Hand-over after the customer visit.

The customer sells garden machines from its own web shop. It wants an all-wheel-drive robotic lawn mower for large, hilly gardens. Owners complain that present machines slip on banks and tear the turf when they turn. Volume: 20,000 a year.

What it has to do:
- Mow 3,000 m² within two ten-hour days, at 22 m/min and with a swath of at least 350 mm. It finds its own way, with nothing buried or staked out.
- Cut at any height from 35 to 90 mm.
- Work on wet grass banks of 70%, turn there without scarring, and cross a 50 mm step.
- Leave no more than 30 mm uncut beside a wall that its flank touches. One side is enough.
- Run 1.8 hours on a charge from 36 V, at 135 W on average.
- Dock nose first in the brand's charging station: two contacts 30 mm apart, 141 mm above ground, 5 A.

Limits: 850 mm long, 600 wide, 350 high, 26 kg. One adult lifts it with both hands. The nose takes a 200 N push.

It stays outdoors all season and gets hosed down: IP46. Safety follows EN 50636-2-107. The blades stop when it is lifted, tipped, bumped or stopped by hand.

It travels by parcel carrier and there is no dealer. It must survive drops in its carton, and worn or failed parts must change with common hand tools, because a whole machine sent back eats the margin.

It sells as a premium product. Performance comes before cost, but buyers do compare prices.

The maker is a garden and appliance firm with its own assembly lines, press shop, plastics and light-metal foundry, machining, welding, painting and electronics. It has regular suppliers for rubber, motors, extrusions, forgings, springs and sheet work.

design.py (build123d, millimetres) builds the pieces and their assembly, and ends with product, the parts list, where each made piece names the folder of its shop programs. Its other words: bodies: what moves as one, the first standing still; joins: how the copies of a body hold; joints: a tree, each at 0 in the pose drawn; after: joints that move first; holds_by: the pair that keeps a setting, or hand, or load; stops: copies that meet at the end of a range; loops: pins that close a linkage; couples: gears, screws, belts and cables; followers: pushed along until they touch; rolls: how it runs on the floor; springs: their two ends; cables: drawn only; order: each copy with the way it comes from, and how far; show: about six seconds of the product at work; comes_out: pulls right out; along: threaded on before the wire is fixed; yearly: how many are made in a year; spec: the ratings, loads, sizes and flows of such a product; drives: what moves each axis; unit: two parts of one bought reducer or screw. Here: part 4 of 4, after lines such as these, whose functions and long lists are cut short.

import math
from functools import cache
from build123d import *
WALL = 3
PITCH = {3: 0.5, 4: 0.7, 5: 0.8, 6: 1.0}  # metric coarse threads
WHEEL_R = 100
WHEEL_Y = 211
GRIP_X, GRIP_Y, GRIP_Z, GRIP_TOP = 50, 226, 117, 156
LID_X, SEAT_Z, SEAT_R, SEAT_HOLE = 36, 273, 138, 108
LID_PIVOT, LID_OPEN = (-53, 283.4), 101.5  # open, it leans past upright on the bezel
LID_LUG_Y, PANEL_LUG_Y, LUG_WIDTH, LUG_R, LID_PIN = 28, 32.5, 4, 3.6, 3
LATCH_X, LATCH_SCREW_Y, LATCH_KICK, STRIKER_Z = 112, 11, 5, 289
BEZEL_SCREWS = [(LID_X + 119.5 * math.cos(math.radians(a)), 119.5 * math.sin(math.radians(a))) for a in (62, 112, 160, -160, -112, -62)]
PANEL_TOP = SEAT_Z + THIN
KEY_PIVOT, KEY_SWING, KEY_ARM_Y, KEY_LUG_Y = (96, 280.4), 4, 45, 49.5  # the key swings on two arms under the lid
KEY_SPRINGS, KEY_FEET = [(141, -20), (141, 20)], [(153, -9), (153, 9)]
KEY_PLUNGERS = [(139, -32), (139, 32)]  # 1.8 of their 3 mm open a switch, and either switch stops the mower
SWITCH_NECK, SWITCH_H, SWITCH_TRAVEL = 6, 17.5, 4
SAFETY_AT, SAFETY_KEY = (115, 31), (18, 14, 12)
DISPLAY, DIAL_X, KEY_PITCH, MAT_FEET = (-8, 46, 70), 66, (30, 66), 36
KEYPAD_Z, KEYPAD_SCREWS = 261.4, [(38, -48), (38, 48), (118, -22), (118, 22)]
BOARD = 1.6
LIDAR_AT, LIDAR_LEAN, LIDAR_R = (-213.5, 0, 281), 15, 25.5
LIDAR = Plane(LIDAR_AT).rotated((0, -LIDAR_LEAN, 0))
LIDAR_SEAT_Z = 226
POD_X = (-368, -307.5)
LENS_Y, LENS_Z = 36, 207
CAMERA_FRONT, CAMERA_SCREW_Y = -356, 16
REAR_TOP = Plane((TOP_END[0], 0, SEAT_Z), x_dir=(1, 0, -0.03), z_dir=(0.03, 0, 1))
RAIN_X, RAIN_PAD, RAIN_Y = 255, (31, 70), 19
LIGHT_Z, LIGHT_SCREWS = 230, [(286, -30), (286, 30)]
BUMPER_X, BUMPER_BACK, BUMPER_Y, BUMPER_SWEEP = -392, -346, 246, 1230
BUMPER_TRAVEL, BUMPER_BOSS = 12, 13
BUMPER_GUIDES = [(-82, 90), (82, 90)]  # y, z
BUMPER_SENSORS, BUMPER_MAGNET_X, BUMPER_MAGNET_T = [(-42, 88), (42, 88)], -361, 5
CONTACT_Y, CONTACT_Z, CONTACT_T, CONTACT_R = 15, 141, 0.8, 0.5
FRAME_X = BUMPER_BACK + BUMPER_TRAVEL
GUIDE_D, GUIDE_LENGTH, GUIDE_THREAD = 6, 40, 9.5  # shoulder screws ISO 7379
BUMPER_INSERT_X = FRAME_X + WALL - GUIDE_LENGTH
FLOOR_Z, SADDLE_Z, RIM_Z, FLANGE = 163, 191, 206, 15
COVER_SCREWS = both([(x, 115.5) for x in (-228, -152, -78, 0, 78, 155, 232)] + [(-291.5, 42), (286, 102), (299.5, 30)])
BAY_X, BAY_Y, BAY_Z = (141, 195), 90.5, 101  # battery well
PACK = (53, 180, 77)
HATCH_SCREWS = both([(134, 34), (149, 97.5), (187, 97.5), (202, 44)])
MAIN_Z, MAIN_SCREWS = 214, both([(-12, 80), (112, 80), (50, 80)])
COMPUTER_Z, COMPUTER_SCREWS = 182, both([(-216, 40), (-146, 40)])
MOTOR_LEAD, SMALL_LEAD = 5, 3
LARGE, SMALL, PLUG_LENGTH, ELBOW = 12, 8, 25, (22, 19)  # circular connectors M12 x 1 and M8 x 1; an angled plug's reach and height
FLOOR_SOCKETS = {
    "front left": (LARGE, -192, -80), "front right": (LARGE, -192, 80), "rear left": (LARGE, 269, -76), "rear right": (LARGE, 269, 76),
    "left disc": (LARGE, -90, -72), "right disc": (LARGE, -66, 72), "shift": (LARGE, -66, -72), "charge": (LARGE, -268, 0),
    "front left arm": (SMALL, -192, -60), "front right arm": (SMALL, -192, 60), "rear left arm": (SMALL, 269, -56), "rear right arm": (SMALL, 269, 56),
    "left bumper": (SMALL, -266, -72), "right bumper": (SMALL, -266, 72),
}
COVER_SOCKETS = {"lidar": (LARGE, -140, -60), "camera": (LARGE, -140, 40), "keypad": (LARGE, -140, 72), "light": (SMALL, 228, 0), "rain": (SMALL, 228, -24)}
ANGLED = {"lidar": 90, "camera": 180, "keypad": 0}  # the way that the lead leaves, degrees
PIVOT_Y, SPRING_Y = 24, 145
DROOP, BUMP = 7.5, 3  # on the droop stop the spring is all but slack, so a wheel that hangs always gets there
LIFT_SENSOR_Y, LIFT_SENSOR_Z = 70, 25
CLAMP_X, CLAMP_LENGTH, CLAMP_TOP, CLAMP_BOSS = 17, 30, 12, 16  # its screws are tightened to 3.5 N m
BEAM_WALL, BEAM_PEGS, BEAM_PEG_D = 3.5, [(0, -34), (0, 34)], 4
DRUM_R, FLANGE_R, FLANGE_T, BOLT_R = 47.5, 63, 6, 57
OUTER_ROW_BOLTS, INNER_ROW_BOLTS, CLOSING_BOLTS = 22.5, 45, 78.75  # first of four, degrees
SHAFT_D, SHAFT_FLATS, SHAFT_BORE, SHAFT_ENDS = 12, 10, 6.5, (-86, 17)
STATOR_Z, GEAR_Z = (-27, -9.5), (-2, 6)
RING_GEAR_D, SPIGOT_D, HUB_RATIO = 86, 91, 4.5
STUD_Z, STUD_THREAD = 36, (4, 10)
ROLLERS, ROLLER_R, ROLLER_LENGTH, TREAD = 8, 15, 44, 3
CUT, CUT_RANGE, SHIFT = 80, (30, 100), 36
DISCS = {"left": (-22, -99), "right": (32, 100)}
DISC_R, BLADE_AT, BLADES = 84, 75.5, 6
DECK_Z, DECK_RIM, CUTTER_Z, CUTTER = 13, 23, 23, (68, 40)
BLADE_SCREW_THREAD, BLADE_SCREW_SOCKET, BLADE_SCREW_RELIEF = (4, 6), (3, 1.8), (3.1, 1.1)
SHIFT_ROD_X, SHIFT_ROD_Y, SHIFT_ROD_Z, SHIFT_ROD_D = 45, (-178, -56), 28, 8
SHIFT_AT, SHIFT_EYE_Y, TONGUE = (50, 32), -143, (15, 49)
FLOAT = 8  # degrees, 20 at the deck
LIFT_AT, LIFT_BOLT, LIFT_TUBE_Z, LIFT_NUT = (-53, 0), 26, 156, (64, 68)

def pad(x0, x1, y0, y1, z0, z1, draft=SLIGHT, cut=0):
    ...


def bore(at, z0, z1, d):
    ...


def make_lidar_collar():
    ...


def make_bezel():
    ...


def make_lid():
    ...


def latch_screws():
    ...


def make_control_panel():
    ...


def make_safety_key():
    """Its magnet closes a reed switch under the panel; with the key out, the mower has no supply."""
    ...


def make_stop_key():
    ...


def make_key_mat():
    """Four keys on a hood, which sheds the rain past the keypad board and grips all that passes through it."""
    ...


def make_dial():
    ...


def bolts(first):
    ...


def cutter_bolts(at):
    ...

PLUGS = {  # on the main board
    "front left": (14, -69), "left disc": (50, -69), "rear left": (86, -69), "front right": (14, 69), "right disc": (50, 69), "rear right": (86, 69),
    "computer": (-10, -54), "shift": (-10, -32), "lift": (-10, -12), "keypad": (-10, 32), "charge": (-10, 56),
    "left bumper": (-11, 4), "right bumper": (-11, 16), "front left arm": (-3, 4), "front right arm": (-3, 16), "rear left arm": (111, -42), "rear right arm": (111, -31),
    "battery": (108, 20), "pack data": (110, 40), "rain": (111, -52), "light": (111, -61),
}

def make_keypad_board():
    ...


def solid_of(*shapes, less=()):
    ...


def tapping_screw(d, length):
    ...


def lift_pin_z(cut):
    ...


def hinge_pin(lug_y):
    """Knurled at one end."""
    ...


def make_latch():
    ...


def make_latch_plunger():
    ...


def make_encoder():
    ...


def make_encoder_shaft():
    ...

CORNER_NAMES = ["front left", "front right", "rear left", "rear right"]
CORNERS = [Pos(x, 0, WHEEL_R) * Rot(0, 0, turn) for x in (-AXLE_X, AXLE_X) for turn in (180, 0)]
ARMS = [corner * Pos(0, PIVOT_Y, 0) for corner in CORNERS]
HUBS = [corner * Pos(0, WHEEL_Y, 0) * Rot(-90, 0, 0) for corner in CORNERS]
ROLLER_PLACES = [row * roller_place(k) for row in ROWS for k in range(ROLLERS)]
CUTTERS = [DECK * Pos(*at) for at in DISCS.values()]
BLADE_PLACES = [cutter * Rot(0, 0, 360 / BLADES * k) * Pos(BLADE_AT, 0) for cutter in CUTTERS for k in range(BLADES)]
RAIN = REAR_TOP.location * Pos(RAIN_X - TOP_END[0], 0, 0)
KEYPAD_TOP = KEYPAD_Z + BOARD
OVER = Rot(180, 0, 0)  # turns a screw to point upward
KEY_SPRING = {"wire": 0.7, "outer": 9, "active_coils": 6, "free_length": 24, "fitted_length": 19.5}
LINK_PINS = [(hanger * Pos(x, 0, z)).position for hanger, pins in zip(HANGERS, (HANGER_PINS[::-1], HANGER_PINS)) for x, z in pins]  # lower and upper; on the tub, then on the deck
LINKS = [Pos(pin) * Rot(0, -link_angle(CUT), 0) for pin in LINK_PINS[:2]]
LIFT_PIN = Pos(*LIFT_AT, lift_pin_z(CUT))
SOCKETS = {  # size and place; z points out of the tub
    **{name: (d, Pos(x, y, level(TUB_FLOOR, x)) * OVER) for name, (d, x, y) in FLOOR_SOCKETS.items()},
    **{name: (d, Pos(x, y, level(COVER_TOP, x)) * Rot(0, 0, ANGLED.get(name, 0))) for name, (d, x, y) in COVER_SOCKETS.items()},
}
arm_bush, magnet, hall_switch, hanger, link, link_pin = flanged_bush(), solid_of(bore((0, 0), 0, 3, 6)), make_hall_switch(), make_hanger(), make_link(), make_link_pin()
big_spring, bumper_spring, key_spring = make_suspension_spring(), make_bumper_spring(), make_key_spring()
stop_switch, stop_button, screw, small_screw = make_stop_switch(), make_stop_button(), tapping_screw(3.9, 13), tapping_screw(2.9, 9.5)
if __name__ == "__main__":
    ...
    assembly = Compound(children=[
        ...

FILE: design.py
        LIDAR.location * make_lidar_collar(),  # LiDAR collar-1
        # lid and controls
        Location() * make_control_panel(),  # Control panel-1
        Location() * make_bezel(),  # Bezel-1
        *[Pos(*p, SEAT_Z - WALL) * OVER * tapping_screw(2.9, 13) for p in BEZEL_SCREWS],  # Bezel screw
        Location() * make_lid(),  # Lid-1
        Pos(LID_PIVOT[0], -PANEL_LUG_Y - LUG_WIDTH / 2 - 1, LID_PIVOT[1]) * Rot(-90, 0, 0) * hinge_pin(PANEL_LUG_Y),  # Lid pin-1
        Pos(LATCH_X, 0, STRIKER_Z) * solid_of(bore((0, 0), -0.8, 0, 12)),  # Latch striker-1
        Pos(LATCH_X, 0, PANEL_TOP) * make_latch(),  # Latch-1
        Pos(LATCH_X, 0, PANEL_TOP) * make_latch_plunger(),  # Latch plunger-1
        *[Pos(*p, PANEL_TOP + 2) * small_screw for p in latch_screws()],  # Latch screw
        Location() * make_stop_key(),  # Stop key-1
        Pos(KEY_PIVOT[0], -KEY_LUG_Y - LUG_WIDTH / 2 - 1, KEY_PIVOT[1]) * Rot(-90, 0, 0) * hinge_pin(KEY_LUG_Y),  # Key pin-1
        *[Pos(*p, PANEL_TOP) * key_spring for p in KEY_SPRINGS],  # Key spring
        Location() * make_safety_key(),  # Safety key-1
        Pos(*SAFETY_AT, PANEL_TOP + 0.3) * magnet,  # Safety magnet-1
        Location() * make_key_mat(),  # Key mat-1
        Pos(0, 0, KEYPAD_Z) * make_keypad_board(),  # Keypad board-1
        *[Pos(*p, KEYPAD_Z) * OVER * small_screw for p in KEYPAD_SCREWS],  # Keypad screw
        *[Pos(*p, KEYPAD_TOP) * stop_switch for p in KEY_PLUNGERS],  # Stop switch
        *[Pos(*p, KEYPAD_TOP) * stop_button for p in KEY_PLUNGERS],  # Stop switch button
        Pos(DIAL_X, 0, KEYPAD_TOP) * make_encoder(),  # Encoder-1
        Pos(DIAL_X, 0, KEYPAD_TOP) * make_encoder_shaft(),  # Encoder shaft-1
        Pos(DIAL_X, 0, PANEL_TOP + 0.5) * make_dial(),  # Dial-1
        Pos(DISPLAY[0], 0, PANEL_TOP) * solid_of(pad(-DISPLAY[1] / 2, DISPLAY[1] / 2, -DISPLAY[2] / 2, DISPLAY[2] / 2, 0, 3.5, 0, 2)),  # Display-1
    ])


# ---------------------------------------------------------------- the product

UP, DOWN, FORE, BACK, LEFT, RIGHT = (0, 0, 1), (0, 0, -1), (-1, 0, 0), (1, 0, 0), (0, -1, 0), (0, 1, 0)
DARK, BLACK, RED, RUBBER = "#35383b plastic", "#1b1c1e plastic", "#ee3a22 plastic", "#2c2d2f rubber"
STAINLESS = {"finish": "stainless steel", "material": "stainless steel 304"}


def made(name, material, finish, **more):
    return {name: {"folder": name.lower().replace(" ", "_"), "material": material, "finish": finish, **more}}


def bought(what, *names, **more):
    return {name: {"bought": what, **more} for name in names}


def screws(size, *names):
    """Stainless throughout; a metric thread is locked, and a thread that forms its own way locks itself."""
    return bought(f"{size} A2" + " with locking patch" * size.startswith("ISO"), *names, **STAINLESS)


def unit(what, finish, material, **grams):
    return {name.replace("_", " "): {"bought": what, "finish": finish, "material": material, "grams": g} for name, g in grams.items()}


def thread(d, start, end, male=False, pitch=0):
    return {"male": male, "d": d, "pitch": pitch or PITCH[d], "from": list(start), "to": list(end)}

def connector(what, name, d, grams, span, male=False):
    """Threaded M12 x 1 or M8 x 1, to IEC 61076-2."""
    finish, material = (BLACK, "PA6") if "plug" in name else ("nickel", "brass")
    return bought(what, name, finish=finish, material=material, grams=grams, threads=[thread(d, (0, 0, span[0]), (0, 0, span[1]), male, 1)])


def copies(name, count, group=0):
    """The names of count copies of a piece; with group, of the next so many."""
    return [f"{name}-{group * count + k + 1}" for k in range(count)]


def each(number, *names):
    return [f"{name}-{number}" for name in names]


def put(names, way=None, travel=40, **more):
    return {"put": [names] if isinstance(names, str) else names, **({"from": list(way), "travel": travel} if way else {}), **more}


def group(name, steps, way, travel):
    return [{"group": name, "steps": steps}, put("@" + name, way, travel)]


def point(place, *at):
    return list((place * Pos(*at)).position)


def way_of(place, *direction):
    return [round(v, 6) for v in (place * Pos(*direction)).position - place.position]


def against(way):
    return [-v for v in way]


def lead(d, *stations, finish="black rubber"):
    """A cable through stations (body, x, y, z), each with its direction or, without one, in line with its neighbours."""
    spots = [Vector(*s[1:4]) for s in stations]
    heading = lambda k: ((spots[k + 1] - spots[k]).normalized() + (spots[k] - spots[k - 1]).normalized()).normalized()
    return {"d": d, "finish": finish, "through": [[s[0], list(s[1:4]), list(s[4] if len(s) > 4 else heading(k))] for k, s in enumerate(stations)]}


def fixed(*stations):
    return [("chassis", *s) for s in stations]


def outside(name):
    """Where a lead ends in its plug, outside the tub."""
    place = SOCKETS[name][1]
    end, way = ((ELBOW[0], 0, ELBOW[1]), (-1, 0, 0)) if name in ANGLED else ((0, 0, PLUG_LENGTH), (0, 0, -1))
    return fixed((*point(place, *end), way_of(place, *way)))


def pigtail(d, name, *stations, end=None):
    """From the back of a socket to its board."""
    place = SOCKETS[name][1]
    return lead(d, *fixed((*point(place, 0, 0, -11), way_of(place, 0, 0, -1)), *stations), *(end or plug(name)))


def plug(name, offset=0):
    return fixed((PLUGS[name][0], PLUGS[name][1] + offset, MAIN_Z + BOARD + 0.5, DOWN))


def corner_leads(k):
    """The hub motor's and the arm sensor's, outside the tub and inside."""
    name, side, x = CORNER_NAMES[k], (-1, 1)[k % 2], CORNERS[k].position.X
    inward, arm = (0, -side, 0), name + " arm"
    hub = [(arm, x, side * (WHEEL_Y + STATOR_Z[0] + 2), WHEEL_R, inward), (arm, x, side * (WHEEL_Y + SHAFT_ENDS[0] - 1), WHEEL_R, inward), (arm, x + 7, side * 100, 115), *fixed((x + 26, side * 84, 119))]
    sensor = fixed((x + 12, side * LIFT_SENSOR_Y, WHEEL_R + LIFT_SENSOR_Z - 3, BACK), (x + 29, side * 65, 123))
    if k < 2:
        inside = [(-168, side * 84, 198), (-100, side * 90, 214), (-18, side * 80, 238)], [(-166, side * 52, 194), (-100, side * 44, 220), (-30, 10 + side * 30, 238)]
    else:
        inside = [(246, side * 77, 197), (172, side * 78, 198), (112, side * 71, 238)], [(246, side * 62, 197), (172, side * 70, 198), (142, 4 + side * 36, 209), (122, -20 + side * 20, 235)]
    return [lead(MOTOR_LEAD, *hub, *outside(name)), pigtail(MOTOR_LEAD, name, *inside[0]), lead(SMALL_LEAD, *sensor, *outside(arm)), pigtail(SMALL_LEAD, arm, *inside[1])]


def pack_lead(d, y, lane, end, finish):
    """With a loop, so that the pack comes out through the hatch before it is unplugged."""
    loop = [(sum(BAY_X) / 2 - 4, y, BAY_Z + PACK[2] + 8, UP), (181, y - 1, 201), (205 - lane / 9, y - 10, 201), (209 + lane, 18, 201), (194 + lane / 2, -lane, 202), (168, 4 - lane, 203 - lane / 2), (146, 14 + lane, 210), (124, end[0][2], 235)]
    return lead(d, *fixed(*loop), *end, finish=finish)


def corner_steps(k):
    n, out = k + 1, way_of(HUBS[k], 0, 0, 1)
    inner = against(out)
    steps = [
        # rotor and gears are pressed while an anvil still reaches the rotor's hub; the stator then goes in from the inboard end
        put(f"Hub shaft-{n}"), *group(f"rotor {n}", [put(f"Rotor-{n}"), put(each(n, "Rotor bearing inner", "Rotor bearing outer"), inner)], out, 45),
        put(each(n, "Sun gear", "Ring gear", "Planet carrier"), out), put(f"Stator-{n}", inner, 80), put(f"Hall board-{n}", inner, 70),
        *group(f"shell {n}", [put(f"Hub shell-{n}"), put(each(n, "Outboard bearing inner", "Outboard bearing outer"), inner)], out, 40), put(f"Hub O-ring-{n}", inner, 95),
        *group(f"hub cover {n}", [put(f"Hub cover-{n}"), put(each(n, "Inboard bearing inner", "Inboard bearing outer"), out)], inner, 95), put(f"Lip seal-{n}", inner, 55), put(f"Lead seal-{n}", inner), put(copies("Hub screw", 4, k), inner),
    ]
    if k < 2:
        for row, side in ((2 * k, out), (2 * k + 1, inner)):
            rollers = [group(f"roller {r}", [put(f"Roller core-{r}"), put(f"Roller tread-{r}", in_place="poured"), put(f"Roller pin-{r}", way_of(ROLLER_PLACES[r - 1], 0, 0, 1), 60)], out, 30) for r in range(row * ROLLERS + 1, (row + 1) * ROLLERS + 1)]
            steps += group(f"row {row + 1}", [put(f"Roller carrier-{2 * row + 2}"), *sum(rollers, []), put(f"Roller carrier-{2 * row + 1}", out, 30)], side, 90)
            steps += [put(copies("Carrier screw", 4, row), side)]
    else:
        steps += [*group(f"rim {n}", [put(f"Rim-{k - 1}"), put(f"Tyre-{k - 1}", out, 80)], out, 80), put(copies("Rim screw", 4, k - 2), out)]
    steps += [put(f"{'Front' if k < 2 else 'Rear'} wheel cover-{k % 2 + 1}", out), put(f"Wheel cover screw-{n}", out), put(f"Hub cap-{n}", out), put(f"Cap badge-{n}", out)]
    along = way_of(CORNERS[k], 1, 0, 0)
    arm = [put(f"Swing arm-{n}"), put(f"Arm bush-{2 * k + 1}", against(along)), put(f"Arm bush-{2 * n}", along), put(f"Arm magnet-{n}", UP)]
    arm += [*group(f"wheel {n}", steps, UP, 30), put(f"Axle clamp-{n}", UP), put(copies("Clamp screw", 2, k), UP), put(f"Suspension spring-{n}", UP)]
    return [*group(f"corner {n}", arm, DOWN, 130), put(f"Pivot pin-{n}", FORE if k < 2 else BACK, 60), put(f"Pivot clip-{n}", DOWN, 25)]


def disc_steps(k):
    n = k + 1
    blades = [put(f"Disc-{n}"), put(copies("Blade insert", BLADES, k), DOWN), put(copies("Blade", BLADES, k), DOWN), put(copies("Blade screw", BLADES, k), DOWN)]
    return [put(f"Disc hub-{n}", DOWN), put(f"Disc hub washer-{n}", DOWN), put(f"Disc hub screw-{n}", DOWN), *group(f"disc {n}", blades, DOWN, 30), put(copies("Disc screw", 3, k), DOWN)]


def on_sockets(part, names):
    """The copies of socket, nut or plug at those places."""
    number = lambda name: [n for n in SOCKETS if SOCKETS[n][0] == SOCKETS[name][0]].index(name) + 1
    return [f"Angled plug-{list(ANGLED).index(n) + 1}" if part == "plug" and n in ANGLED else f"{'Large' if SOCKETS[n][0] == LARGE else 'Small'} {part}-{number(n)}" for n in names]


def lift_to(cut):
    return lift_pin_z(cut) - lift_pin_z(CUT)


def wheel_body(k):
    common = each(k + 1, "Hub shell", "Hub cover", "Hub O-ring", "Lip seal", "Ring gear", "Outboard bearing outer", "Inboard bearing outer", "Wheel cover screw", "Hub cap", "Cap badge") + copies("Hub screw", 4, k)
    if k < 2:
        return common + copies("Roller carrier", 4, k) + copies("Roller pin", 2 * ROLLERS, k) + copies("Carrier screw", 8, k) + [f"Front wheel cover-{k + 1}"]
    return common + each(k - 1, "Rim", "Tyre", "Rear wheel cover") + copies("Rim screw", 4, k - 2)


HUB_JOINS = [
    ("Stator", "Hub shaft", "press"), ("Hall board", "Stator", "glue"), ("Planet carrier", "Hub shaft", "press"), ("Rotor bearing inner", "Hub shaft", "press"),
    ("Rotor bearing outer", "Rotor", "press"), ("Sun gear", "Rotor", "press"), ("Ring gear", "Hub shell", "press"), ("Outboard bearing outer", "Hub shell", "press"),
    ("Inboard bearing outer", "Hub cover", "press"), ("Lip seal", "Hub cover", "press"), ("Lead seal", "Hub shaft", "press"), ("Cap badge", "Hub cap", "glue"), ("Arm magnet", "Swing arm", "glue"),
]
BONDED_SEAL = "bonded seal M4, 4.5 x 7 x 1, A2 and NBR"
LIFT_ACTUATOR = "linear actuator IP66 with wiped rod and self-locking screw, 24 V 6 W, 200 N, 2.5 mm/s, stroke 38, encoder and end switches"
SHIFT_ACTUATOR = "linear actuator IP66 with wiped rod, 24 V 3 W, 30 N, 15 mm/s, stroke 40, encoder and end switches"
CUTTER_MOTOR = "brushless cutter motor 36 V 90 W, 3000 rpm, Hall sensors, sealed bearings, IP66"
LID_AXIS = {"at": [LID_PIVOT[0], 0, LID_PIVOT[1]], "axis": LEFT}

product = {
    "name": "All-wheel-drive robotic lawn mower",
    "yearly": 20000,
    "pieces": {
        **made("Top shell", "ASA", "#8c8e99 paint"), **made("Surround", "PP", DARK), **made("Rear cover", "ASA", DARK), **made("Tail", "ASA", DARK),
        **made("Rear lens", "PC", "#e0281e plastic"), **made("Reflector", "PC", RED, set=True), **made("Rain pad", "ASA", DARK), **made("Side guard", "PP", RED), **made("Bumper", "PP", "#26272a plastic"),
        **made("Camera pod", "PC-ABS", "#3d3f42 plastic"), **made("LiDAR collar", "ABS", "chrome"), **made("Bezel", "PC", "#121314 plastic"), **made("Lid", "PC", "#121314 plastic"),
        **made("Control panel", "PC-ABS", BLACK), **made("Stop key", "ASA", RED), **made("Safety key", "ASA", RED), **made("Key mat", "silicone", "dark grey rubber"), **made("Dial", "ABS", "#9a9ca3 plastic"),
        **made("Roller core", "PA6", BLACK), **made("Roller tread", "TPU", RUBBER), **made("Roller carrier", "PA6-GF30", "#26272a plastic"), **made("Rim", "PA6-GF30", BLACK), **made("Tyre", "rubber NR", RUBBER),
        **made("Front wheel cover", "ASA", "#2b2d30 plastic"), **made("Rear wheel cover", "ASA", "#2b2d30 plastic"), **made("Hub cap", "ASA", RED), **made("Cap badge", "PC", BLACK),
        **made("Hub shaft", "alloy steel 42CrMo4", "nickel"),
        **made("Hub shell", "aluminium A380", "aluminium", threads=[thread(4, (*p, 0), (*p, FLANGE_T)) for p in bolts(OUTER_ROW_BOLTS) + bolts(CLOSING_BOLTS)] + [thread(4, (0, 0, STUD_Z), (0, 0, STUD_Z - 10))]),
        **made("Hub cover", "aluminium A380", "aluminium"), **made("Swing arm", "aluminium A380", "#c8281c paint"), **made("Axle clamp", "aluminium A380", "#c8281c paint"),
        **made("Axle beam", "aluminium A380", "black paint", threads=[thread(3, (0, y, LIFT_SENSOR_Z), (0, y, LIFT_SENSOR_Z + 6.5)) for y in (-LIFT_SENSOR_Y, LIFT_SENSOR_Y)]),
        **made("Pivot pin", "stainless steel 304", "stainless steel"), **made("Suspension spring", "spring steel", "#c8281c paint"), **made("Bumper spring", "stainless steel 304", "stainless steel"),
        **made("Key spring", "stainless steel 304", "stainless steel"),
        **made("Tub", "PP-GF30", BLACK), **made("Inner cover", "PP-GF30", BLACK), **made("Hatch", "PP-GF30", BLACK), **made("Hatch gasket", "foam", "black foam"), **made("Battery strap", "stainless steel 304", "stainless steel"),
        **made("Nose frame", "PC-ABS", BLACK), **made("Charge contact", "phosphor bronze", "nickel"),
        **made("Deck", "PP-GF30", BLACK), **made("Carriage", "acetal (POM)", "#d8d8d2 plastic"), **made("Rod strap", "stainless steel 304", "stainless steel"),
        **made("Hanger", "steel DC01", "black paint"), **made("Link", "PA6-GF30", BLACK), **made("Lever", "steel DC01", "zinc steel"), **made("Link pin", "stainless steel 304", "stainless steel"),
        **made("Disc hub", "aluminium 6061-T6", "aluminium"), **made("Disc", "PA6-GF30", DARK), **made("Blade", "stainless steel 420", "stainless steel"),
        **made("Blade screw", "stainless steel 304", "stainless steel", threads=[thread(4, (0, 0, -BLADE_SCREW_RELIEF[1]), (0, 0, -BLADE_SCREW_THREAD[1]), True)]),
        **made("Main board", "FR4", "green"), **made("Keypad board", "FR4", "green"), **made("Light board", "FR4", "white"),
        **screws("TAPPING 3.9x13", "Cover screw", "Strap screw", "LiDAR screw", "Rod strap screw", "Shift motor screw", "Hanger screw", "Frame screw", "Surround screw", "Guard screw", "Top screw"),
        **screws("TAPPING 2.9x9.5", "Main board screw", "Computer screw", "Shift ram screw", "Bumper switch screw", "Light board screw", "Keypad screw", "Latch screw"),
        **screws("TAPPING 2.9x13", "Bezel screw", "Magnet screw"), **screws("TAPPING 3.9x16", "Rear screw"), **screws("TAPPING 4.8x16", "Beam screw"),
        **screws("ISO7380 M4x10", "Hatch screw", "Wheel cover screw", "Cutter screw", "Deck screw"), **screws("ISO7380 M5x10", "Disc hub screw"), **screws("ISO7380 M4x8", "Rim screw", "Lift motor screw", "Disc screw"),
        **screws("ISO7380 M3x10", "Camera screw"), **screws("ISO7380 M3x8", "Pod screw", "Wheel switch screw"), **screws("ISO4762 M5x20", "Clamp screw"),
        **screws("ISO4762 M4x25", "Carrier screw"), **screws("ISO10642 M4x10", "Hub screw"), **bought("INSERT M4x6", "Hatch insert"), **bought("INSERT M5x9.5", "Bumper insert"),
        **bought("INSERT M4x6 self-locking, prevailing torque 0.3 N m", "Blade insert"),
        **bought("ISO7089 M5", "Disc hub washer", **STAINLESS), **bought("ISO4032 M4", "Deck nut", **STAINLESS), **bought("DIN6799 7", "Pivot clip", "Link clip", **STAINLESS),
        **bought("ISO2338 4x60", "Roller pin", **STAINLESS), **bought("ISO2338 3x10", "Rain electrode", **STAINLESS), **bought("coiled spring pin ISO 8750 6 x 14, A2", "Lift pin", **STAINLESS, grams=1.7),
        **bought("MAGNET 6x3", "Arm magnet", "Safety magnet"), **bought("ORING 91x2", "Hub O-ring"), **bought("ORING 37x2", "Lift O-ring"),
        **unit("ring magnet 10 x 3.2 x 5, NdFeB, epoxy coated", "black paint", "steel", Bumper_magnet=2.6),
        **bought(BONDED_SEAL, "Lift motor seal", **STAINLESS, grams=0.12), **unit(BONDED_SEAL, "black rubber", "rubber NBR", Lift_motor_seal_lip=0.01),
        **unit("hinge pin 3 x 71, knurled at one end, A2", "stainless steel", "stainless steel 304", Lid_pin=4), **unit("hinge pin 3 x 105, knurled at one end, A2", "stainless steel", "stainless steel 304", Key_pin=6),
        **unit("push-to-open magnetic latch, holds 10 N, trips in 1.5 mm, lifts 5 mm", BLACK, "PA6", Latch=3, Latch_plunger=2), **unit("striker plate 12 x 0.8", "stainless steel", "stainless steel 430", Latch_striker=0.7),
        **unit("ball bearing 6801-2RS, 12 x 21 x 5", "steel", "steel", Rotor_bearing_inner=2, Rotor_bearing_outer=4),
        **unit("ball bearing 6000-2RS, 10 x 26 x 8", "steel", "steel", Outboard_bearing_inner=6, Outboard_bearing_outer=13),
        **unit("ball bearing 6001-2RS, 12 x 28 x 8", "steel", "steel", Inboard_bearing_inner=7, Inboard_bearing_outer=15),
        **bought("shoulder screw ISO 7379 6x40 M5, A2 with locking patch", "Bumper pin", **STAINLESS, grams=12, threads=[thread(5, (0, 0, -GUIDE_LENGTH), (0, 0, -GUIDE_LENGTH - GUIDE_THREAD), True)]),
        **unit("ground stainless shaft 8 x 122", "stainless steel", "stainless steel 304", Shift_rod=48),
        **unit("flanged plain bush 8x10x6, flange 15x1", "#d9c98a plastic", "acetal (POM)", Arm_bush=0.4),
        **unit("shaft lip seal 12x22x5 NBR", "black rubber", "rubber NBR", Lip_seal=3), **unit("silicone cord seal 3 mm, endless", "#d8d8d2 rubber", "silicone", Cover_seal=12),
        **connector("panel socket M12 with seal and pigtail, keyed, IP67; 3 power and 5 signal poles for a motor", "Large socket", LARGE, 30, (0, 11), True), **connector("panel nut M12x1", "Large nut", LARGE, 2, (0, 3)),
        **connector("panel socket M8 with seal and pigtail, 3 poles, keyed, IP67", "Small socket", SMALL, 14, (0, 11), True), **connector("panel nut M8x1", "Small nut", SMALL, 1, (0, 3)),
        **connector("cable plug M12, keyed, IP67, moulded on its lead", "Large plug", LARGE, 14, (5, 11)), **connector("angled cable plug M12, keyed, IP67, moulded on its lead", "Angled plug", LARGE, 16, (5, 11)),
        **connector("cable plug M8, 3 poles, keyed, IP67, moulded on its lead", "Small plug", SMALL, 6, (5, 11)),
        **unit("sealing sleeve for a 5 mm cable in a 6.5 mm bore", "black rubber", "rubber EPDM", Lead_seal=0.2), **unit("membrane vent plug 12 mm", "black rubber", "rubber EPDM", Vent_plug=1),
        **unit("push-in rubber buffer 15x10", "black rubber", "rubber NR", Buffer=2), **unit("cover glass 118 x 29 x 2, toughened", "#202327 glass", "glass", Camera_window=16),
        **unit("frameless brushless outrunner motor 84 mm, 36 V 70 W, 1.4 N m", "steel", "steel", Stator=340, Rotor=250),
        **unit("ring board with three Hall latches, 5 V", "green plastic", "FR4", Hall_board=8),
        **unit("planetary gearbox set 4.5:1, 86 mm", "steel", "steel", Sun_gear=12, Planet_carrier=150, Ring_gear=68),
        **bought(CUTTER_MOTOR, "Cutter motor", finish="aluminium", material="aluminium", grams=470, threads=[thread(4, (*p, CUTTER_Z), (*p, CUTTER_Z + 8)) for p in cutter_bolts((0, 0))]),
        **bought(CUTTER_MOTOR, "Cutter rotor", finish="steel", material="steel", grams=190, threads=[thread(5, (0, 0, 5), (0, 0, 17))]),
        **bought(LIFT_ACTUATOR, "Lift motor", finish="zinc steel", material="steel", grams=250, threads=[thread(4, (0, y, SADDLE_Z), (0, y, SADDLE_Z - 5)) for y in (-LIFT_BOLT, LIFT_BOLT)]),
        **unit(LIFT_ACTUATOR, "stainless steel", "stainless steel 304", Lift_rod=60), **unit(SHIFT_ACTUATOR, "zinc steel", "steel", Shift_motor=110), **unit(SHIFT_ACTUATOR, "stainless steel", "stainless steel 304", Shift_ram=20),
        **unit("lithium-ion pack 36 V 7.5 Ah 243 Wh, 9S3P 18650, with protection board, fuse and thermistor", "#23407a plastic", "PC-ABS", Battery=1600),
        **unit("navigation computer module 12 V 8 W with heat sink, 4G, Wi-Fi and Bluetooth", "black anodised aluminium", "aluminium", Computer=130),
        **unit("3D LiDAR with brushless scan motor, 360 degrees, 12 V 4 W, IP67", "#101113 plastic", "PC", LiDAR=195, LiDAR_mirror=25),
        **bought("sealed stereo camera module 5 V 1.5 W, IP67, with a potted lead", "Camera", finish="black anodised aluminium", material="aluminium", grams=110, threads=[thread(3, (x, y, LENS_Z), (x + 9, y, LENS_Z)) for y in (-CAMERA_SCREW_Y, CAMERA_SCREW_Y) for x in (CAMERA_FRONT, POD_X[1] - 8.5)]),
        **unit("sealed linear Hall sensor 3.3 V, 100 mV/mT", BLACK, "PA6", Wheel_switch=3), **unit("sealed Hall switch 3.3 V, on at 13.5 mT, off at 11", BLACK, "PA6", Bumper_switch=3),
        **unit("sealed plunger switch IP67, normally closed, 30 V 1 A, opens at 1.5 of 4 mm", BLACK, "PA6", Stop_switch=1.5, Stop_switch_button=0.2), **unit("sealed rotary encoder EC11 with detents, IP67", "zinc steel", "zinc", Encoder=3, Encoder_shaft=2),
        **unit("sealed colour display 2.8 inch, 3.3 V, IP67", "#0c1016 glass", "glass", Display=22),
    },
    "bodies": {
        "chassis": ["Tub-1"],
        **{f"{name} arm": each(k + 1, "Swing arm", "Axle clamp", "Arm magnet", "Hub shaft", "Lead seal", "Stator", "Hall board", "Planet carrier", "Rotor bearing inner", "Outboard bearing inner", "Inboard bearing inner")
           + copies("Arm bush", 2, k) + copies("Clamp screw", 2, k) for k, name in enumerate(CORNER_NAMES)},
        **{f"{name} wheel": wheel_body(k) for k, name in enumerate(CORNER_NAMES)},
        **{f"{name} rotor": each(k + 1, "Rotor", "Sun gear", "Rotor bearing outer") for k, name in enumerate(CORNER_NAMES)},
        **{f"roller {k + 1}": each(k + 1, "Roller core", "Roller tread") for k in range(4 * ROLLERS)},
        "lift rod": ["Lift rod-1", "Lift pin-1"], "lever": ["Lever-1"], "lower link": ["Link-1"], "upper link": ["Link-2"],
        "deck": ["Deck-1", "Hanger-2", "Shift motor-1", "Cutter motor-2", *copies("Cutter screw", 4, 1), *copies("Deck screw", 4), *copies("Deck nut", 4), *copies("Link pin", 2, 1), *copies("Link clip", 2, 1),
                 *copies("Shift rod", 2), *copies("Rod strap", 2), *copies("Rod strap screw", 4), *copies("Shift motor screw", 2)],
        "carriage": each(1, "Carriage", "Shift ram", "Shift ram screw", "Cutter motor") + copies("Cutter screw", 4),
        **{f"{side} disc": each(k + 1, "Disc", "Cutter rotor", "Disc hub", "Disc hub washer", "Disc hub screw") + copies("Disc screw", 3, k) + copies("Blade insert", BLADES, k) + copies("Blade screw", BLADES, k) for k, side in enumerate(DISCS)},
        **{f"blade {k + 1}": [f"Blade-{k + 1}"] for k in range(2 * BLADES)},
        "bumper": ["Bumper-1", *copies("Bumper insert", 2), *copies("Bumper pin", 2), *copies("Bumper magnet", 2), *copies("Magnet screw", 2)],
        "lid": ["Lid-1", "Latch striker-1"],
        "latch plunger": ["Latch plunger-1"],
        "stop key": ["Stop key-1"],
        "safety key": ["Safety key-1", "Safety magnet-1"],
        **{f"stop switch {n}": [f"Stop switch button-{n}"] for n in (1, 2)},
        "dial": ["Dial-1", "Encoder shaft-1"],
        "lidar mirror": ["LiDAR mirror-1"],
    },
    "joins": [
        *[[f"{a}-{n}", f"{b}-{n}", how] for n in range(1, 5) for a, b, how in HUB_JOINS],
        *[[f"Hub cap-{k + 1}", f"{'Front' if k < 2 else 'Rear'} wheel cover-{k % 2 + 1}", "snap"] for k in range(4)],
        *[[f"Arm bush-{k + 1}", f"Swing arm-{k // 2 + 1}", "press"] for k in range(8)],
        *[[f"Buffer-{k + 1}", f"Axle beam-{k // 2 + 1}", "snap"] for k in range(4)],
        *[[f"{name} clip-{n}", f"{name} pin-{n}", "snap"] for name in ("Pivot", "Link") for n in range(1, 5)],
        *[[*copies("Roller carrier", 2, row), "press"] for row in range(4)],
        *[[f"Roller tread-{k + 1}", f"Roller core-{k + 1}", "overmould"] for k in range(4 * ROLLERS)],
        # the inserts are knurled, and melted in hot
        *[[f"Blade insert-{k + 1}", f"Disc-{k // BLADES + 1}", "press"] for k in range(2 * BLADES)],
        *[[name, piece, "press"] for insert, count, piece in (("Hatch insert", len(HATCH_SCREWS), "Tub-1"), ("Bumper insert", 2, "Bumper-1")) for name in copies(insert, count)],
        *[join for n in (1, 2) for join in (
            [f"Tyre-{n}", f"Rim-{n}", "glue"], [f"Charge contact-{n}", "Nose frame-1", "glue"],
            [f"Reflector-{n}", "Surround-1", "stake"], [f"Rain electrode-{n}", "Rain pad-1", "glue"], [f"Stop switch-{n}", "Keypad board-1", "solder"])],
        # the camera's window is held only by the elastic bead in the pod's channel, which lets the pod grow with heat
        ["Safety magnet-1", "Safety key-1", "glue"], ["Camera window-1", "Camera pod-1", "glue"], ["Rear lens-1", "Rear cover-1", "glue"], ["Rain pad-1", "Rear cover-1", "glue"],
        ["LiDAR collar-1", "Top shell-1", "glue"], ["Lid pin-1", "Control panel-1", "press"], ["Display-1", "Control panel-1", "glue"], ["Encoder-1", "Keypad board-1", "solder"],
        ["Dial-1", "Encoder shaft-1", "press"], ["Latch striker-1", "Lid-1", "glue"], ["Key pin-1", "Control panel-1", "press"], ["Lift pin-1", "Lift rod-1", "press"], ["Vent plug-1", "Inner cover-1", "snap"],
    ],
    "joints": [
        *[{"name": f"{name} suspension", "type": "hinge", "on": "chassis", "moves": f"{name} arm", "at": point(ARMS[k], 0, 0, 0), "axis": way_of(ARMS[k], 1, 0, 0), "range": [-DROOP, BUMP]} for k, name in enumerate(CORNER_NAMES)],
        *[{"name": f"{name} {part}", "type": "hinge", "on": f"{name} arm", "moves": f"{name} {part}", "at": point(HUBS[k], 0, 0, 0), "axis": LEFT} for k, name in enumerate(CORNER_NAMES) for part in ("wheel", "rotor")],
        *[{"name": f"roller {k + 1}", "type": "hinge", "on": f"{CORNER_NAMES[k // (2 * ROLLERS)]} wheel", "moves": f"roller {k + 1}", "at": point(r, 0, 0, 0), "axis": way_of(r, 0, 0, 1)} for k, r in enumerate(ROLLER_PLACES)],
        {"name": "lift", "type": "slide", "on": "chassis", "moves": "lift rod", "at": [*LIFT_AT, LIFT_TUBE_Z], "axis": UP, "range": [lift_to(cut) for cut in CUT_RANGE], "after": {"float": 0}},
        {"name": "lever", "type": "hinge", "on": "chassis", "moves": "lever", "at": list(LINK_PINS[0]), "axis": LEFT},
        {"name": "float", "type": "hinge", "on": "lever", "moves": "lower link", "at": list(LINK_PINS[0]), "axis": LEFT, "range": [0, FLOAT], "holds_by": "load"},
        {"name": "upper link", "type": "hinge", "on": "chassis", "moves": "upper link", "at": list(LINK_PINS[1]), "axis": LEFT},
        {"name": "deck", "type": "hinge", "on": "lower link", "moves": "deck", "at": list(LINK_PINS[2]), "axis": LEFT},
        {"name": "edge shift", "type": "slide", "on": "deck", "moves": "carriage", "at": point(CUTTERS[0], SHIFT_ROD_X, 0, SHIFT_ROD_Z), "axis": LEFT, "range": [0, SHIFT]},
        *[{"name": f"{side} disc", "type": "hinge", "on": on, "moves": f"{side} disc", "at": point(CUTTERS[k], 0, 0, CUTTER_Z), "axis": UP} for k, (side, on) in enumerate(zip(DISCS, ("carriage", "deck")))],
        *[{"name": f"blade {k + 1}", "type": "hinge", "on": f"{list(DISCS)[k // BLADES]} disc", "moves": f"blade {k + 1}", "at": point(b, 0, 0, 0), "axis": UP} for k, b in enumerate(BLADE_PLACES)],
        {"name": "bumper", "type": "slide", "on": "chassis", "moves": "bumper", "at": [FRAME_X, *BUMPER_GUIDES[0]], "axis": BACK, "range": [0, BUMPER_TRAVEL]},
        # shut, the latch's magnet holds it; a push bends the lid 1.5 between its feet and trips the latch, which lifts its edge
        {"name": "lid", "type": "hinge", "on": "chassis", "moves": "lid", **LID_AXIS, "range": [0, LID_OPEN], "holds_by": "hand"},
        {"name": "latch", "type": "slide", "on": "chassis", "moves": "latch plunger", "at": [LATCH_X, 0, PANEL_TOP], "axis": UP, "range": [0, LATCH_KICK]},
        {"name": "stop key", "type": "hinge", "on": "chassis", "moves": "stop key", "at": [KEY_PIVOT[0], 0, KEY_PIVOT[1]], "axis": RIGHT, "range": [0, KEY_SWING]},
        {"name": "safety key", "type": "slide", "on": "chassis", "moves": "safety key", "at": [*SAFETY_AT, PANEL_TOP], "axis": UP, "range": [0, 20], "comes_out": True, "after": {"lid": LID_OPEN}},
        *[{"name": f"stop switch {k + 1}", "type": "slide", "on": "chassis", "moves": f"stop switch {k + 1}", "at": [*p, KEYPAD_TOP], "axis": DOWN, "range": [0, SWITCH_TRAVEL]} for k, p in enumerate(KEY_PLUNGERS)],
        {"name": "dial", "type": "hinge", "on": "chassis", "moves": "dial", "at": [DIAL_X, 0, SEAT_Z], "axis": UP},
        {"name": "lidar scan", "type": "hinge", "on": "chassis", "moves": "lidar mirror", "at": LIDAR_AT, "axis": list(LIDAR.z_dir)},
    ],
    "loops": [
        {"between": ["lever", "lift rod"], "at": point(LIFT_PIN, 0, 0, 0), "axis": LEFT, "type": "slot", "along": way_of(LINKS[0], 1, 0, 0)},
        {"between": ["upper link", "deck"], "at": list(LINK_PINS[3]), "axis": LEFT},
    ],
    "stops": [
        *[stop for k, name in enumerate(CORNER_NAMES) for stop in (
            {"joint": f"{name} suspension", "at": -DROOP, "between": [f"Swing arm-{k + 1}", f"Axle beam-{k // 2 + 1}"]}, {"joint": f"{name} suspension", "at": BUMP, "between": each(k + 1, "Axle clamp", "Buffer")})],
        *[{"joint": "lift", "at": lift_to(cut), "between": ["Lift rod-1", "Lift motor-1"]} for cut in CUT_RANGE],
        *[{"joint": "float", "at": angle, "between": ["Link-1", "Lever-1"]} for angle in (0, FLOAT)],
        {"joint": "edge shift", "at": 0, "between": ["Carriage-1", "Deck-1"]}, {"joint": "edge shift", "at": SHIFT, "between": ["Carriage-1", "Deck-1"]},
        {"joint": "bumper", "at": 0, "between": ["Bumper pin-1", "Nose frame-1"]}, {"joint": "bumper", "at": BUMPER_TRAVEL, "between": ["Bumper-1", "Nose frame-1"]},
        {"joint": "lid", "at": 0, "between": ["Lid-1", "Control panel-1"]}, {"joint": "lid", "at": LID_OPEN, "between": ["Lid-1", "Bezel-1"]},
        {"joint": "safety key", "at": 0, "between": ["Safety key-1", "Control panel-1"]},
        *[{"joint": "stop key", "at": angle, "between": ["Stop key-1", "Control panel-1"]} for angle in (0, KEY_SWING)],
    ],
    "couples": [
        *[{"follows": f"{name} rotor", "drive": f"{name} wheel", "ratio": -HUB_RATIO, "between": each(k + 1, "Sun gear", "Ring gear"), "unit": True} for k, name in enumerate(CORNER_NAMES)],
    ],
    "followers": [{"joint": f"stop switch {n}", "between": [f"Stop switch button-{n}", "Stop key-1"], "toward": -1} for n in (1, 2)] + [{"joint": "latch", "between": ["Latch plunger-1", "Latch striker-1"], "toward": 1}],
    "drives": [
        *[{"joint": f"{name} wheel", "by": each(k + 1, "Stator", "Rotor"), "rated": 5.6, "peak": 12, "speed": 360} for k, name in enumerate(CORNER_NAMES)],
        *[{"joint": f"{side} disc", "by": each(k + 1, "Cutter motor", "Cutter rotor"), "rated": 0.28, "peak": 0.55, "speed": 16800} for k, side in enumerate(DISCS)],
        {"joint": "lift", "by": ["Lift motor-1", "Lift rod-1"], "rated": 200, "peak": 400, "speed": 2.5},
        {"joint": "edge shift", "by": ["Shift motor-1", "Shift ram-1"], "rated": 30, "peak": 60, "speed": 15},
        {"joint": "lidar scan", "by": ["LiDAR-1", "LiDAR mirror-1"], "rated": 0.002, "peak": 0.005, "speed": 3600},
    ],
    "rolls": {"along": FORE, "wheels": [[f"{name} wheel", *(copies("Roller tread", 2 * ROLLERS, k) if k < 2 else [f"Tyre-{k - 1}"])] for k, name in enumerate(CORNER_NAMES)]},
    "springs": [
        *[{"copy": f"Suspension spring-{k + 1}", "from": [f"{name} arm", point(CORNERS[k], 0, SPRING_Y, CLAMP_TOP)], "to": ["chassis", point(CORNERS[k], 0, SPRING_Y, FLOOR_Z - WHEEL_R - BEAM_WALL)]} for k, name in enumerate(CORNER_NAMES)],
        *[{"copy": f"Bumper spring-{k + 1}", "from": ["chassis", [FRAME_X - BUMPER_BOSS, *p]], "to": ["bumper", [BUMPER_INSERT_X, *p]]} for k, p in enumerate(BUMPER_GUIDES)],
        *[{"copy": f"Key spring-{k + 1}", "from": ["chassis", [*p, PANEL_TOP]], "to": ["stop key", [*p, PANEL_TOP + KEY_SPRING["fitted_length"]]]} for k, p in enumerate(KEY_SPRINGS)],
    ],
    # Rails: pack, 32.4 V nominal and 37.8 V full, 15 A fuse; VM, the same behind a soft-starting MOSFET switch, 14 A; 12 V 3 A and 5 V 1 A from step-down converters; 3.3 V 0.3 A.
    # Safety key: its magnet closes a reed switch on the keypad board, which turns the 12 V converter on. With the key out every rail is dead, and the pack gives 0.4 mA.
    # Hub motors (1.8 A rated, 3.8 A peak) and cutter motors (2.8 A, 5 A): a three-phase bridge each on VM, with three channels of one timer, a shunt, and a trip at the motor's peak.
    # The controller holds the six currents to 14 A in sum, reads the bridges' fault lines, and brakes by shorting the phases. One 8-core lead each carries the phases and three Hall signals.
    # Lift and shift actuators (0.3 A, 1 A): an H-bridge each on VM at 70 % duty; one 6-core lead each carries the motor and its encoder.
    # Computer: 12 V and a serial line from the main board. It feeds the LiDAR (12 V, 0.35 A) and the camera (5 V, 0.3 A) by their own leads.
    # Stop key: two normally closed switches on the keypad board. One turns off the MOSFET switch, which the controller checks by reading VM; the other makes the controller brake all motors.
    # Both go by the keypad lead, with the reed switch, keys, dial, display and buzzer. What the motors return flows back into the pack through the MOSFETs' diodes.
    # Four arm sensors, two bumper switches (3.3 V) and the rain electrodes: a socket and an input each on the main board. Light board: 12 V 60 mA.
    # An arm counts as lifted within 1 degree of the reading that it gave hanging. Beyond 25 degrees of pitch the uphill pair all but hangs, and is left out:
    # there the downhill pair stops the blades, and so does the tilt sensor if the pitch rises faster than driving can make it, or passes 45 degrees.
    # Charging: 37.8 V 5 A from the nose contacts through a 7 A fuse and two diodes, which leave the contacts dead.
    # Every lead from outside ends in a sealed plug on the tub. The sockets' pigtails are plugged to the boards before the cover is shut; those in the cover have a loop for that.
    "cables": [
        *[cable for k in range(4) for cable in corner_leads(k)],
        lead(MOTOR_LEAD, ("carriage", -56, -99, CUT + 50, FORE), *fixed((-86, -126, 140), (-118, -122, 142), (-112, -88, 136), (-90, -72, 158, UP)), *outside("left disc")),
        lead(MOTOR_LEAD, ("deck", -2, 100, CUT + 50, FORE), *fixed((-46, 130, 140), (-92, 126, 142), (-90, 90, 136), (-66, 72, 158, UP)), *outside("right disc")),
        lead(MOTOR_LEAD, ("deck", SHIFT_AT[0], -60, CUT + SHIFT_AT[1] + 12.5, UP), *fixed((42, -57, 164), (6, -55, 174), (-26, -55, 146), (-52, -60, 138), (-66, -72, 158, UP)), *outside("shift")),
        pigtail(MOTOR_LEAD, "left disc", (-72, -66, 226), (-16, -58, 236), (26, -60, 238)), pigtail(MOTOR_LEAD, "right disc", (-50, 68, 226), (-16, 64, 238), (26, 62, 238)), pigtail(MOTOR_LEAD, "shift", (-54, -58, 230), (-28, -40, 238)),
        lead(3.5, *fixed((LIFT_AT[0] + 16.5, LIFT_AT[1], 238, BACK)), *plug("lift")),
        pack_lead(3.6, 48.5, 0, plug("battery", -2.5), "red plastic"), pack_lead(3.6, 53.5, 4.5, plug("battery", 2.5), "black plastic"), pack_lead(3, 59, 9, plug("pack data"), "black rubber"),
        *[lead(SMALL_LEAD, *fixed((FRAME_X + 14, side * CONTACT_Y, CONTACT_Z + CONTACT_T / 2, BACK), (-300, side * 11, 132), (-280, side * 4, 121)), *outside("charge"), finish=finish) for side, finish in ((-1, "red plastic"), (1, "black plastic"))],
        pigtail(MOTOR_LEAD, "charge", (-256, 28, 198), (-205, 54, 206), (-120, 54, 212), (-34, 54, 230)),

        *[cable for side, name, (y, z) in zip((-1, 1), ("left bumper", "right bumper"), BUMPER_SENSORS) for cable in (
            lead(SMALL_LEAD, *fixed((FRAME_X, y + side * 9, z, BACK), (-318, y + side * 9, z, BACK), (-290, side * 66, 91), (-268, side * 72, 118)), *outside(name)),
            pigtail(SMALL_LEAD, name, (-246, side * 66, 196), (-190, side * 48, 194), (-150, side * 50, 196), (-100, side * 38, 216), (-34, 10 + side * 30, 232)))],
        lead(4, *fixed((-146, -26, COMPUTER_Z + 9, UP), (-124, -34, 214), (-70, -44, 226), (-28, -52, 234)), *plug("computer")),
        lead(MOTOR_LEAD, *fixed((-171, -4, LIDAR_SEAT_Z + 14, BACK)), *outside("lidar")),
        lead(SMALL_LEAD, *fixed((-315, 0, LENS_Z + 7, BACK), (-303, 0, LENS_Z + 7, BACK), (-283, 4, 226), (-255, 26, 232), (-222, 43, 236)), *outside("camera")),
        *[pigtail(4, name, (-158, y, 203), (-200, side * 40, 208), (-226, side * 22, 208), (-200, side * 8, 208), (-162, side * 12, 210), end=fixed((-146, side * 14, COMPUTER_Z + 9, DOWN))) for side, name, y in ((-1, "lidar", -54), (1, "camera", 41))],
        lead(4, *fixed((36, 32, KEYPAD_TOP + 3, FORE), (8, 32, 266), (-14, 8, 263), (-22, -44, 263), (-52, -44, 263), (-62, 14, 263), (-82, 48, 262), (-100, 64, 252)), *outside("keypad")),
        pigtail(4, "keypad", (-126, 70, 202), (-96, 58, 210), (-60, 42, 226), (10, 50, 241), (42, 38, 241), (12, 28, 238)),
        lead(0.4, *fixed((DISPLAY[0] + 14, 0, PANEL_TOP, DOWN), (14, 0, 266, BACK), (36, 0, KEYPAD_TOP + 1, BACK)), finish="#c8892b plastic"),
        lead(SMALL_LEAD, *fixed((280, 0, LIGHT_Z + BOARD + 2, FORE), (250, 20, 236), (215, 56, 238), (188, 26, 248), (212, 0, 256)), *outside("light")),
        pigtail(SMALL_LEAD, "light", (240, -2, 188), (264, -14, 188), (250, -34, 192), (204, -30, 192), (152, -46, 204), (124, -57, 234)),
        lead(SMALL_LEAD, *fixed((*point(RAIN, 0, -RAIN_Y, -6), DOWN), (258, -36, 242), (238, -74, 236), (198, -64, 240), (208, -32, 256)), *outside("rain")),
        pigtail(SMALL_LEAD, "rain", (240, -26, 184), (260, -36, 184), (246, -46, 196), (204, -38, 187), (152, -36, 202), (124, -46, 232)),
    ],
    "order": [
        put("Tub-1"), put(copies("Hatch insert", len(HATCH_SCREWS)), DOWN), put(on_sockets("socket", FLOOR_SOCKETS), UP), put(on_sockets("nut", FLOOR_SOCKETS), DOWN),
        *group("lift", [put(["Lift motor-1", "Lift rod-1"]), put("Lift O-ring-1", UP, 65)], DOWN, 90),
        *[put(each(n, "Lift motor seal", "Lift motor seal lip"), UP) for n in (1, 2)], put(copies("Lift motor screw", 2), UP), put("Hanger-1", DOWN, 90), put(copies("Hanger screw", 4), DOWN, 90),
        put("Link-2", DOWN, 70), put("Link pin-2", LEFT, 100), put("Link clip-2", BACK, 25),
        *group("lower link", [put("Link-1"), put("Lever-1", way_of(LINKS[0], -1, 0, 0), 120)], DOWN, 60), put("Link pin-1", LEFT, 100), put("Link clip-1", BACK, 25), put("Lift pin-1", LEFT, 70),
        *group("deck", [
            put("Deck-1"), put("Hanger-2", UP), put(copies("Deck screw", 4), DOWN), put(copies("Deck nut", 4), UP), put(each(2, "Cutter motor", "Cutter rotor"), UP), put(copies("Cutter screw", 4, 1), DOWN),
            *group("carriage", [put("Carriage-1"), put(each(1, "Cutter motor", "Cutter rotor"), UP), put(copies("Cutter screw", 4), DOWN), put(copies("Shift rod", 2), RIGHT, 130)], UP, 40),
            put(copies("Rod strap", 2), UP), put(copies("Rod strap screw", 4), UP), put(each(1, "Shift motor", "Shift ram"), UP), put(copies("Shift motor screw", 2), UP), put("Shift ram screw-1", UP),
        ], DOWN, 90),
        put(copies("Link pin", 2, 1), LEFT, 100), put(copies("Link clip", 2, 1), BACK, 25),
        *[put(on_sockets("plug", names), path=[[0, 0, -12], [0, side * 130, 0]]) for side, names in ((-1, ["left disc", "shift"]), (1, ["right disc"]))],
        put(copies("Axle beam", 2), DOWN, 80), put(copies("Beam screw", 8), DOWN, 80), put(copies("Buffer", 4), DOWN), put(copies("Wheel switch", 4), DOWN), put(copies("Wheel switch screw", 4), DOWN),
        *[step for k in range(4) for step in corner_steps(k)], put(on_sockets("plug", [name + part for name in CORNER_NAMES for part in ("", " arm")]), DOWN, 20),
        put("Computer-1", UP), put(copies("Computer screw", 4), UP), put("Main board-1", UP), put(copies("Main board screw", 6), UP), put("Battery strap-1", UP), put(copies("Strap screw", 2), UP),
        put("Battery-1", DOWN, 100), put("Hatch gasket-1", DOWN), put("Hatch-1", DOWN), put(copies("Hatch screw", len(HATCH_SCREWS)), DOWN),
        put("Cover seal-1", UP, 60), *group("cover", [put("Inner cover-1"), put(on_sockets("socket", COVER_SOCKETS), DOWN), put(on_sockets("nut", COVER_SOCKETS), UP), put("Vent plug-1", UP)], UP, 60),
        put(copies("Cover screw", len(COVER_SCREWS)), UP),
        put(["LiDAR-1", "LiDAR mirror-1"], UP), put(copies("LiDAR screw", 4), UP), put(on_sockets("plug", ["lidar"]), UP),
        *group("nose", [
            put("Nose frame-1"), put(copies("Charge contact", 2), FORE, 55), put(copies("Bumper switch", 2), FORE), put(copies("Bumper switch screw", 2), FORE), put(copies("Bumper pin", 2), BACK, 55), put(copies("Bumper spring", 2), FORE),
            *group("bumper", [put("Bumper-1"), put(copies("Bumper insert", 2), BACK), put(copies("Bumper magnet", 2), BACK), put(copies("Magnet screw", 2), BACK)], FORE, 90)], FORE, 60),
        put(copies("Frame screw", 2), DOWN), put(on_sockets("plug", ["charge", "left bumper", "right bumper"]), DOWN, 20),
        *group("surround", [
            put("Surround-1"), put(copies("Side guard", 2), DOWN), put(copies("Guard screw", 4), UP, 90), put("Reflector-1", LEFT), put("Reflector-2", RIGHT), put("Camera-1", FORE, 80), put(copies("Camera screw", 2), BACK),
            put("Camera pod-1", FORE, 80), put(copies("Pod screw", 2), FORE), put("Camera window-1", FORE)], UP, 250),
        put(copies("Surround screw", 6), UP, 50), put("Tail-1", UP, 170),
        put(on_sockets("plug", ["camera", "keypad", "light", "rain"]), UP),  # the loops in their leads let the rear cover and the top lie beside the mower
        *group("rear cover", [
            put("Rear cover-1"), put("Rear lens-1", BACK, 100), put("Light board-1", DOWN), put(copies("Light board screw", 2), DOWN),
            *group("rain sensor", [put("Rain pad-1"), put(copies("Rain electrode", 2), list(REAR_TOP.z_dir))], list(REAR_TOP.z_dir), 20)], UP, 60),
        put(copies("Rear screw", 4), DOWN),
        *group("top", [
            put("Top shell-1"),
            *group("panel", [
                put("Control panel-1"), put("Display-1", UP), put("Key mat-1", DOWN), put(copies("Key spring", 2), UP), put("Stop key-1", UP), put("Key pin-1", RIGHT, 180),
                *group("keypad", [put("Keypad board-1"), put(["Encoder-1", "Encoder shaft-1"], UP), put(each(1, "Stop switch", "Stop switch button"), UP), put(each(2, "Stop switch", "Stop switch button"), UP)], DOWN, 30),
                put(copies("Keypad screw", 4), DOWN), put("Dial-1", UP), put(["Latch-1", "Latch plunger-1"], UP), put(copies("Latch screw", 2), UP),
                *group("safety key", [put("Safety key-1"), put("Safety magnet-1", DOWN)], UP, 20), *group("lid", [put("Lid-1"), put("Latch striker-1", DOWN)], UP, 40), put("Lid pin-1", RIGHT, 160)], UP, 40),
            put("Bezel-1", UP), put(copies("Bezel screw", 6), DOWN)], UP, 100),
        put(copies("Top screw", 8), DOWN, 170), put("LiDAR collar-1", list(LIDAR.z_dir)),
        *disc_steps(0), *disc_steps(1),
    ],
    "show": [
        {"move": {"lid": LID_OPEN, "float": 0}, "seconds": 0.6},
        {"move": {"dial": 90, "lift": lift_to(CUT_RANGE[0] + 5), "float": 0}, "seconds": 1},
        {"move": {"lid": 0}, "seconds": 0.5},
        {"move": {"roll": 400, "left disc": 1440, "right disc": -1440, "lidar scan": 1080}, "seconds": 1.8, "steady": True},
        {"move": {"roll": 700, "edge shift": SHIFT, "left disc": 2520, "right disc": -2520, "lidar scan": 1800, "float": FLOAT / 2}, "seconds": 1.4, "steady": True},
        {"move": {"roll": 800, "edge shift": 0, "left disc": 2880, "right disc": -2880, "float": 0, "lift": lift_to(90), "front left suspension": BUMP, "bumper": BUMPER_TRAVEL}, "seconds": 0.8},
        {"move": {"front left suspension": 0, "bumper": 0, "stop key": KEY_SWING}, "seconds": 0.4},
    ],
    "spec": {
        "grams": 23600,
        "size": [750, 520, 305], "volts": 36, "watts": 135, "run_hours": 1.8,
        "ip": 46,  # IPX6; the shells round the sealed tub and the hooded keypad drain
        "loads": [{"on": "Bumper-1", "newtons": 200, "way": BACK, "at": [BUMPER_X, 0, 90]}, {"on": "Surround-1", "newtons": 120, "way": UP, "at": [0, -GRIP_Y - 22, GRIP_TOP]}],
    },
}
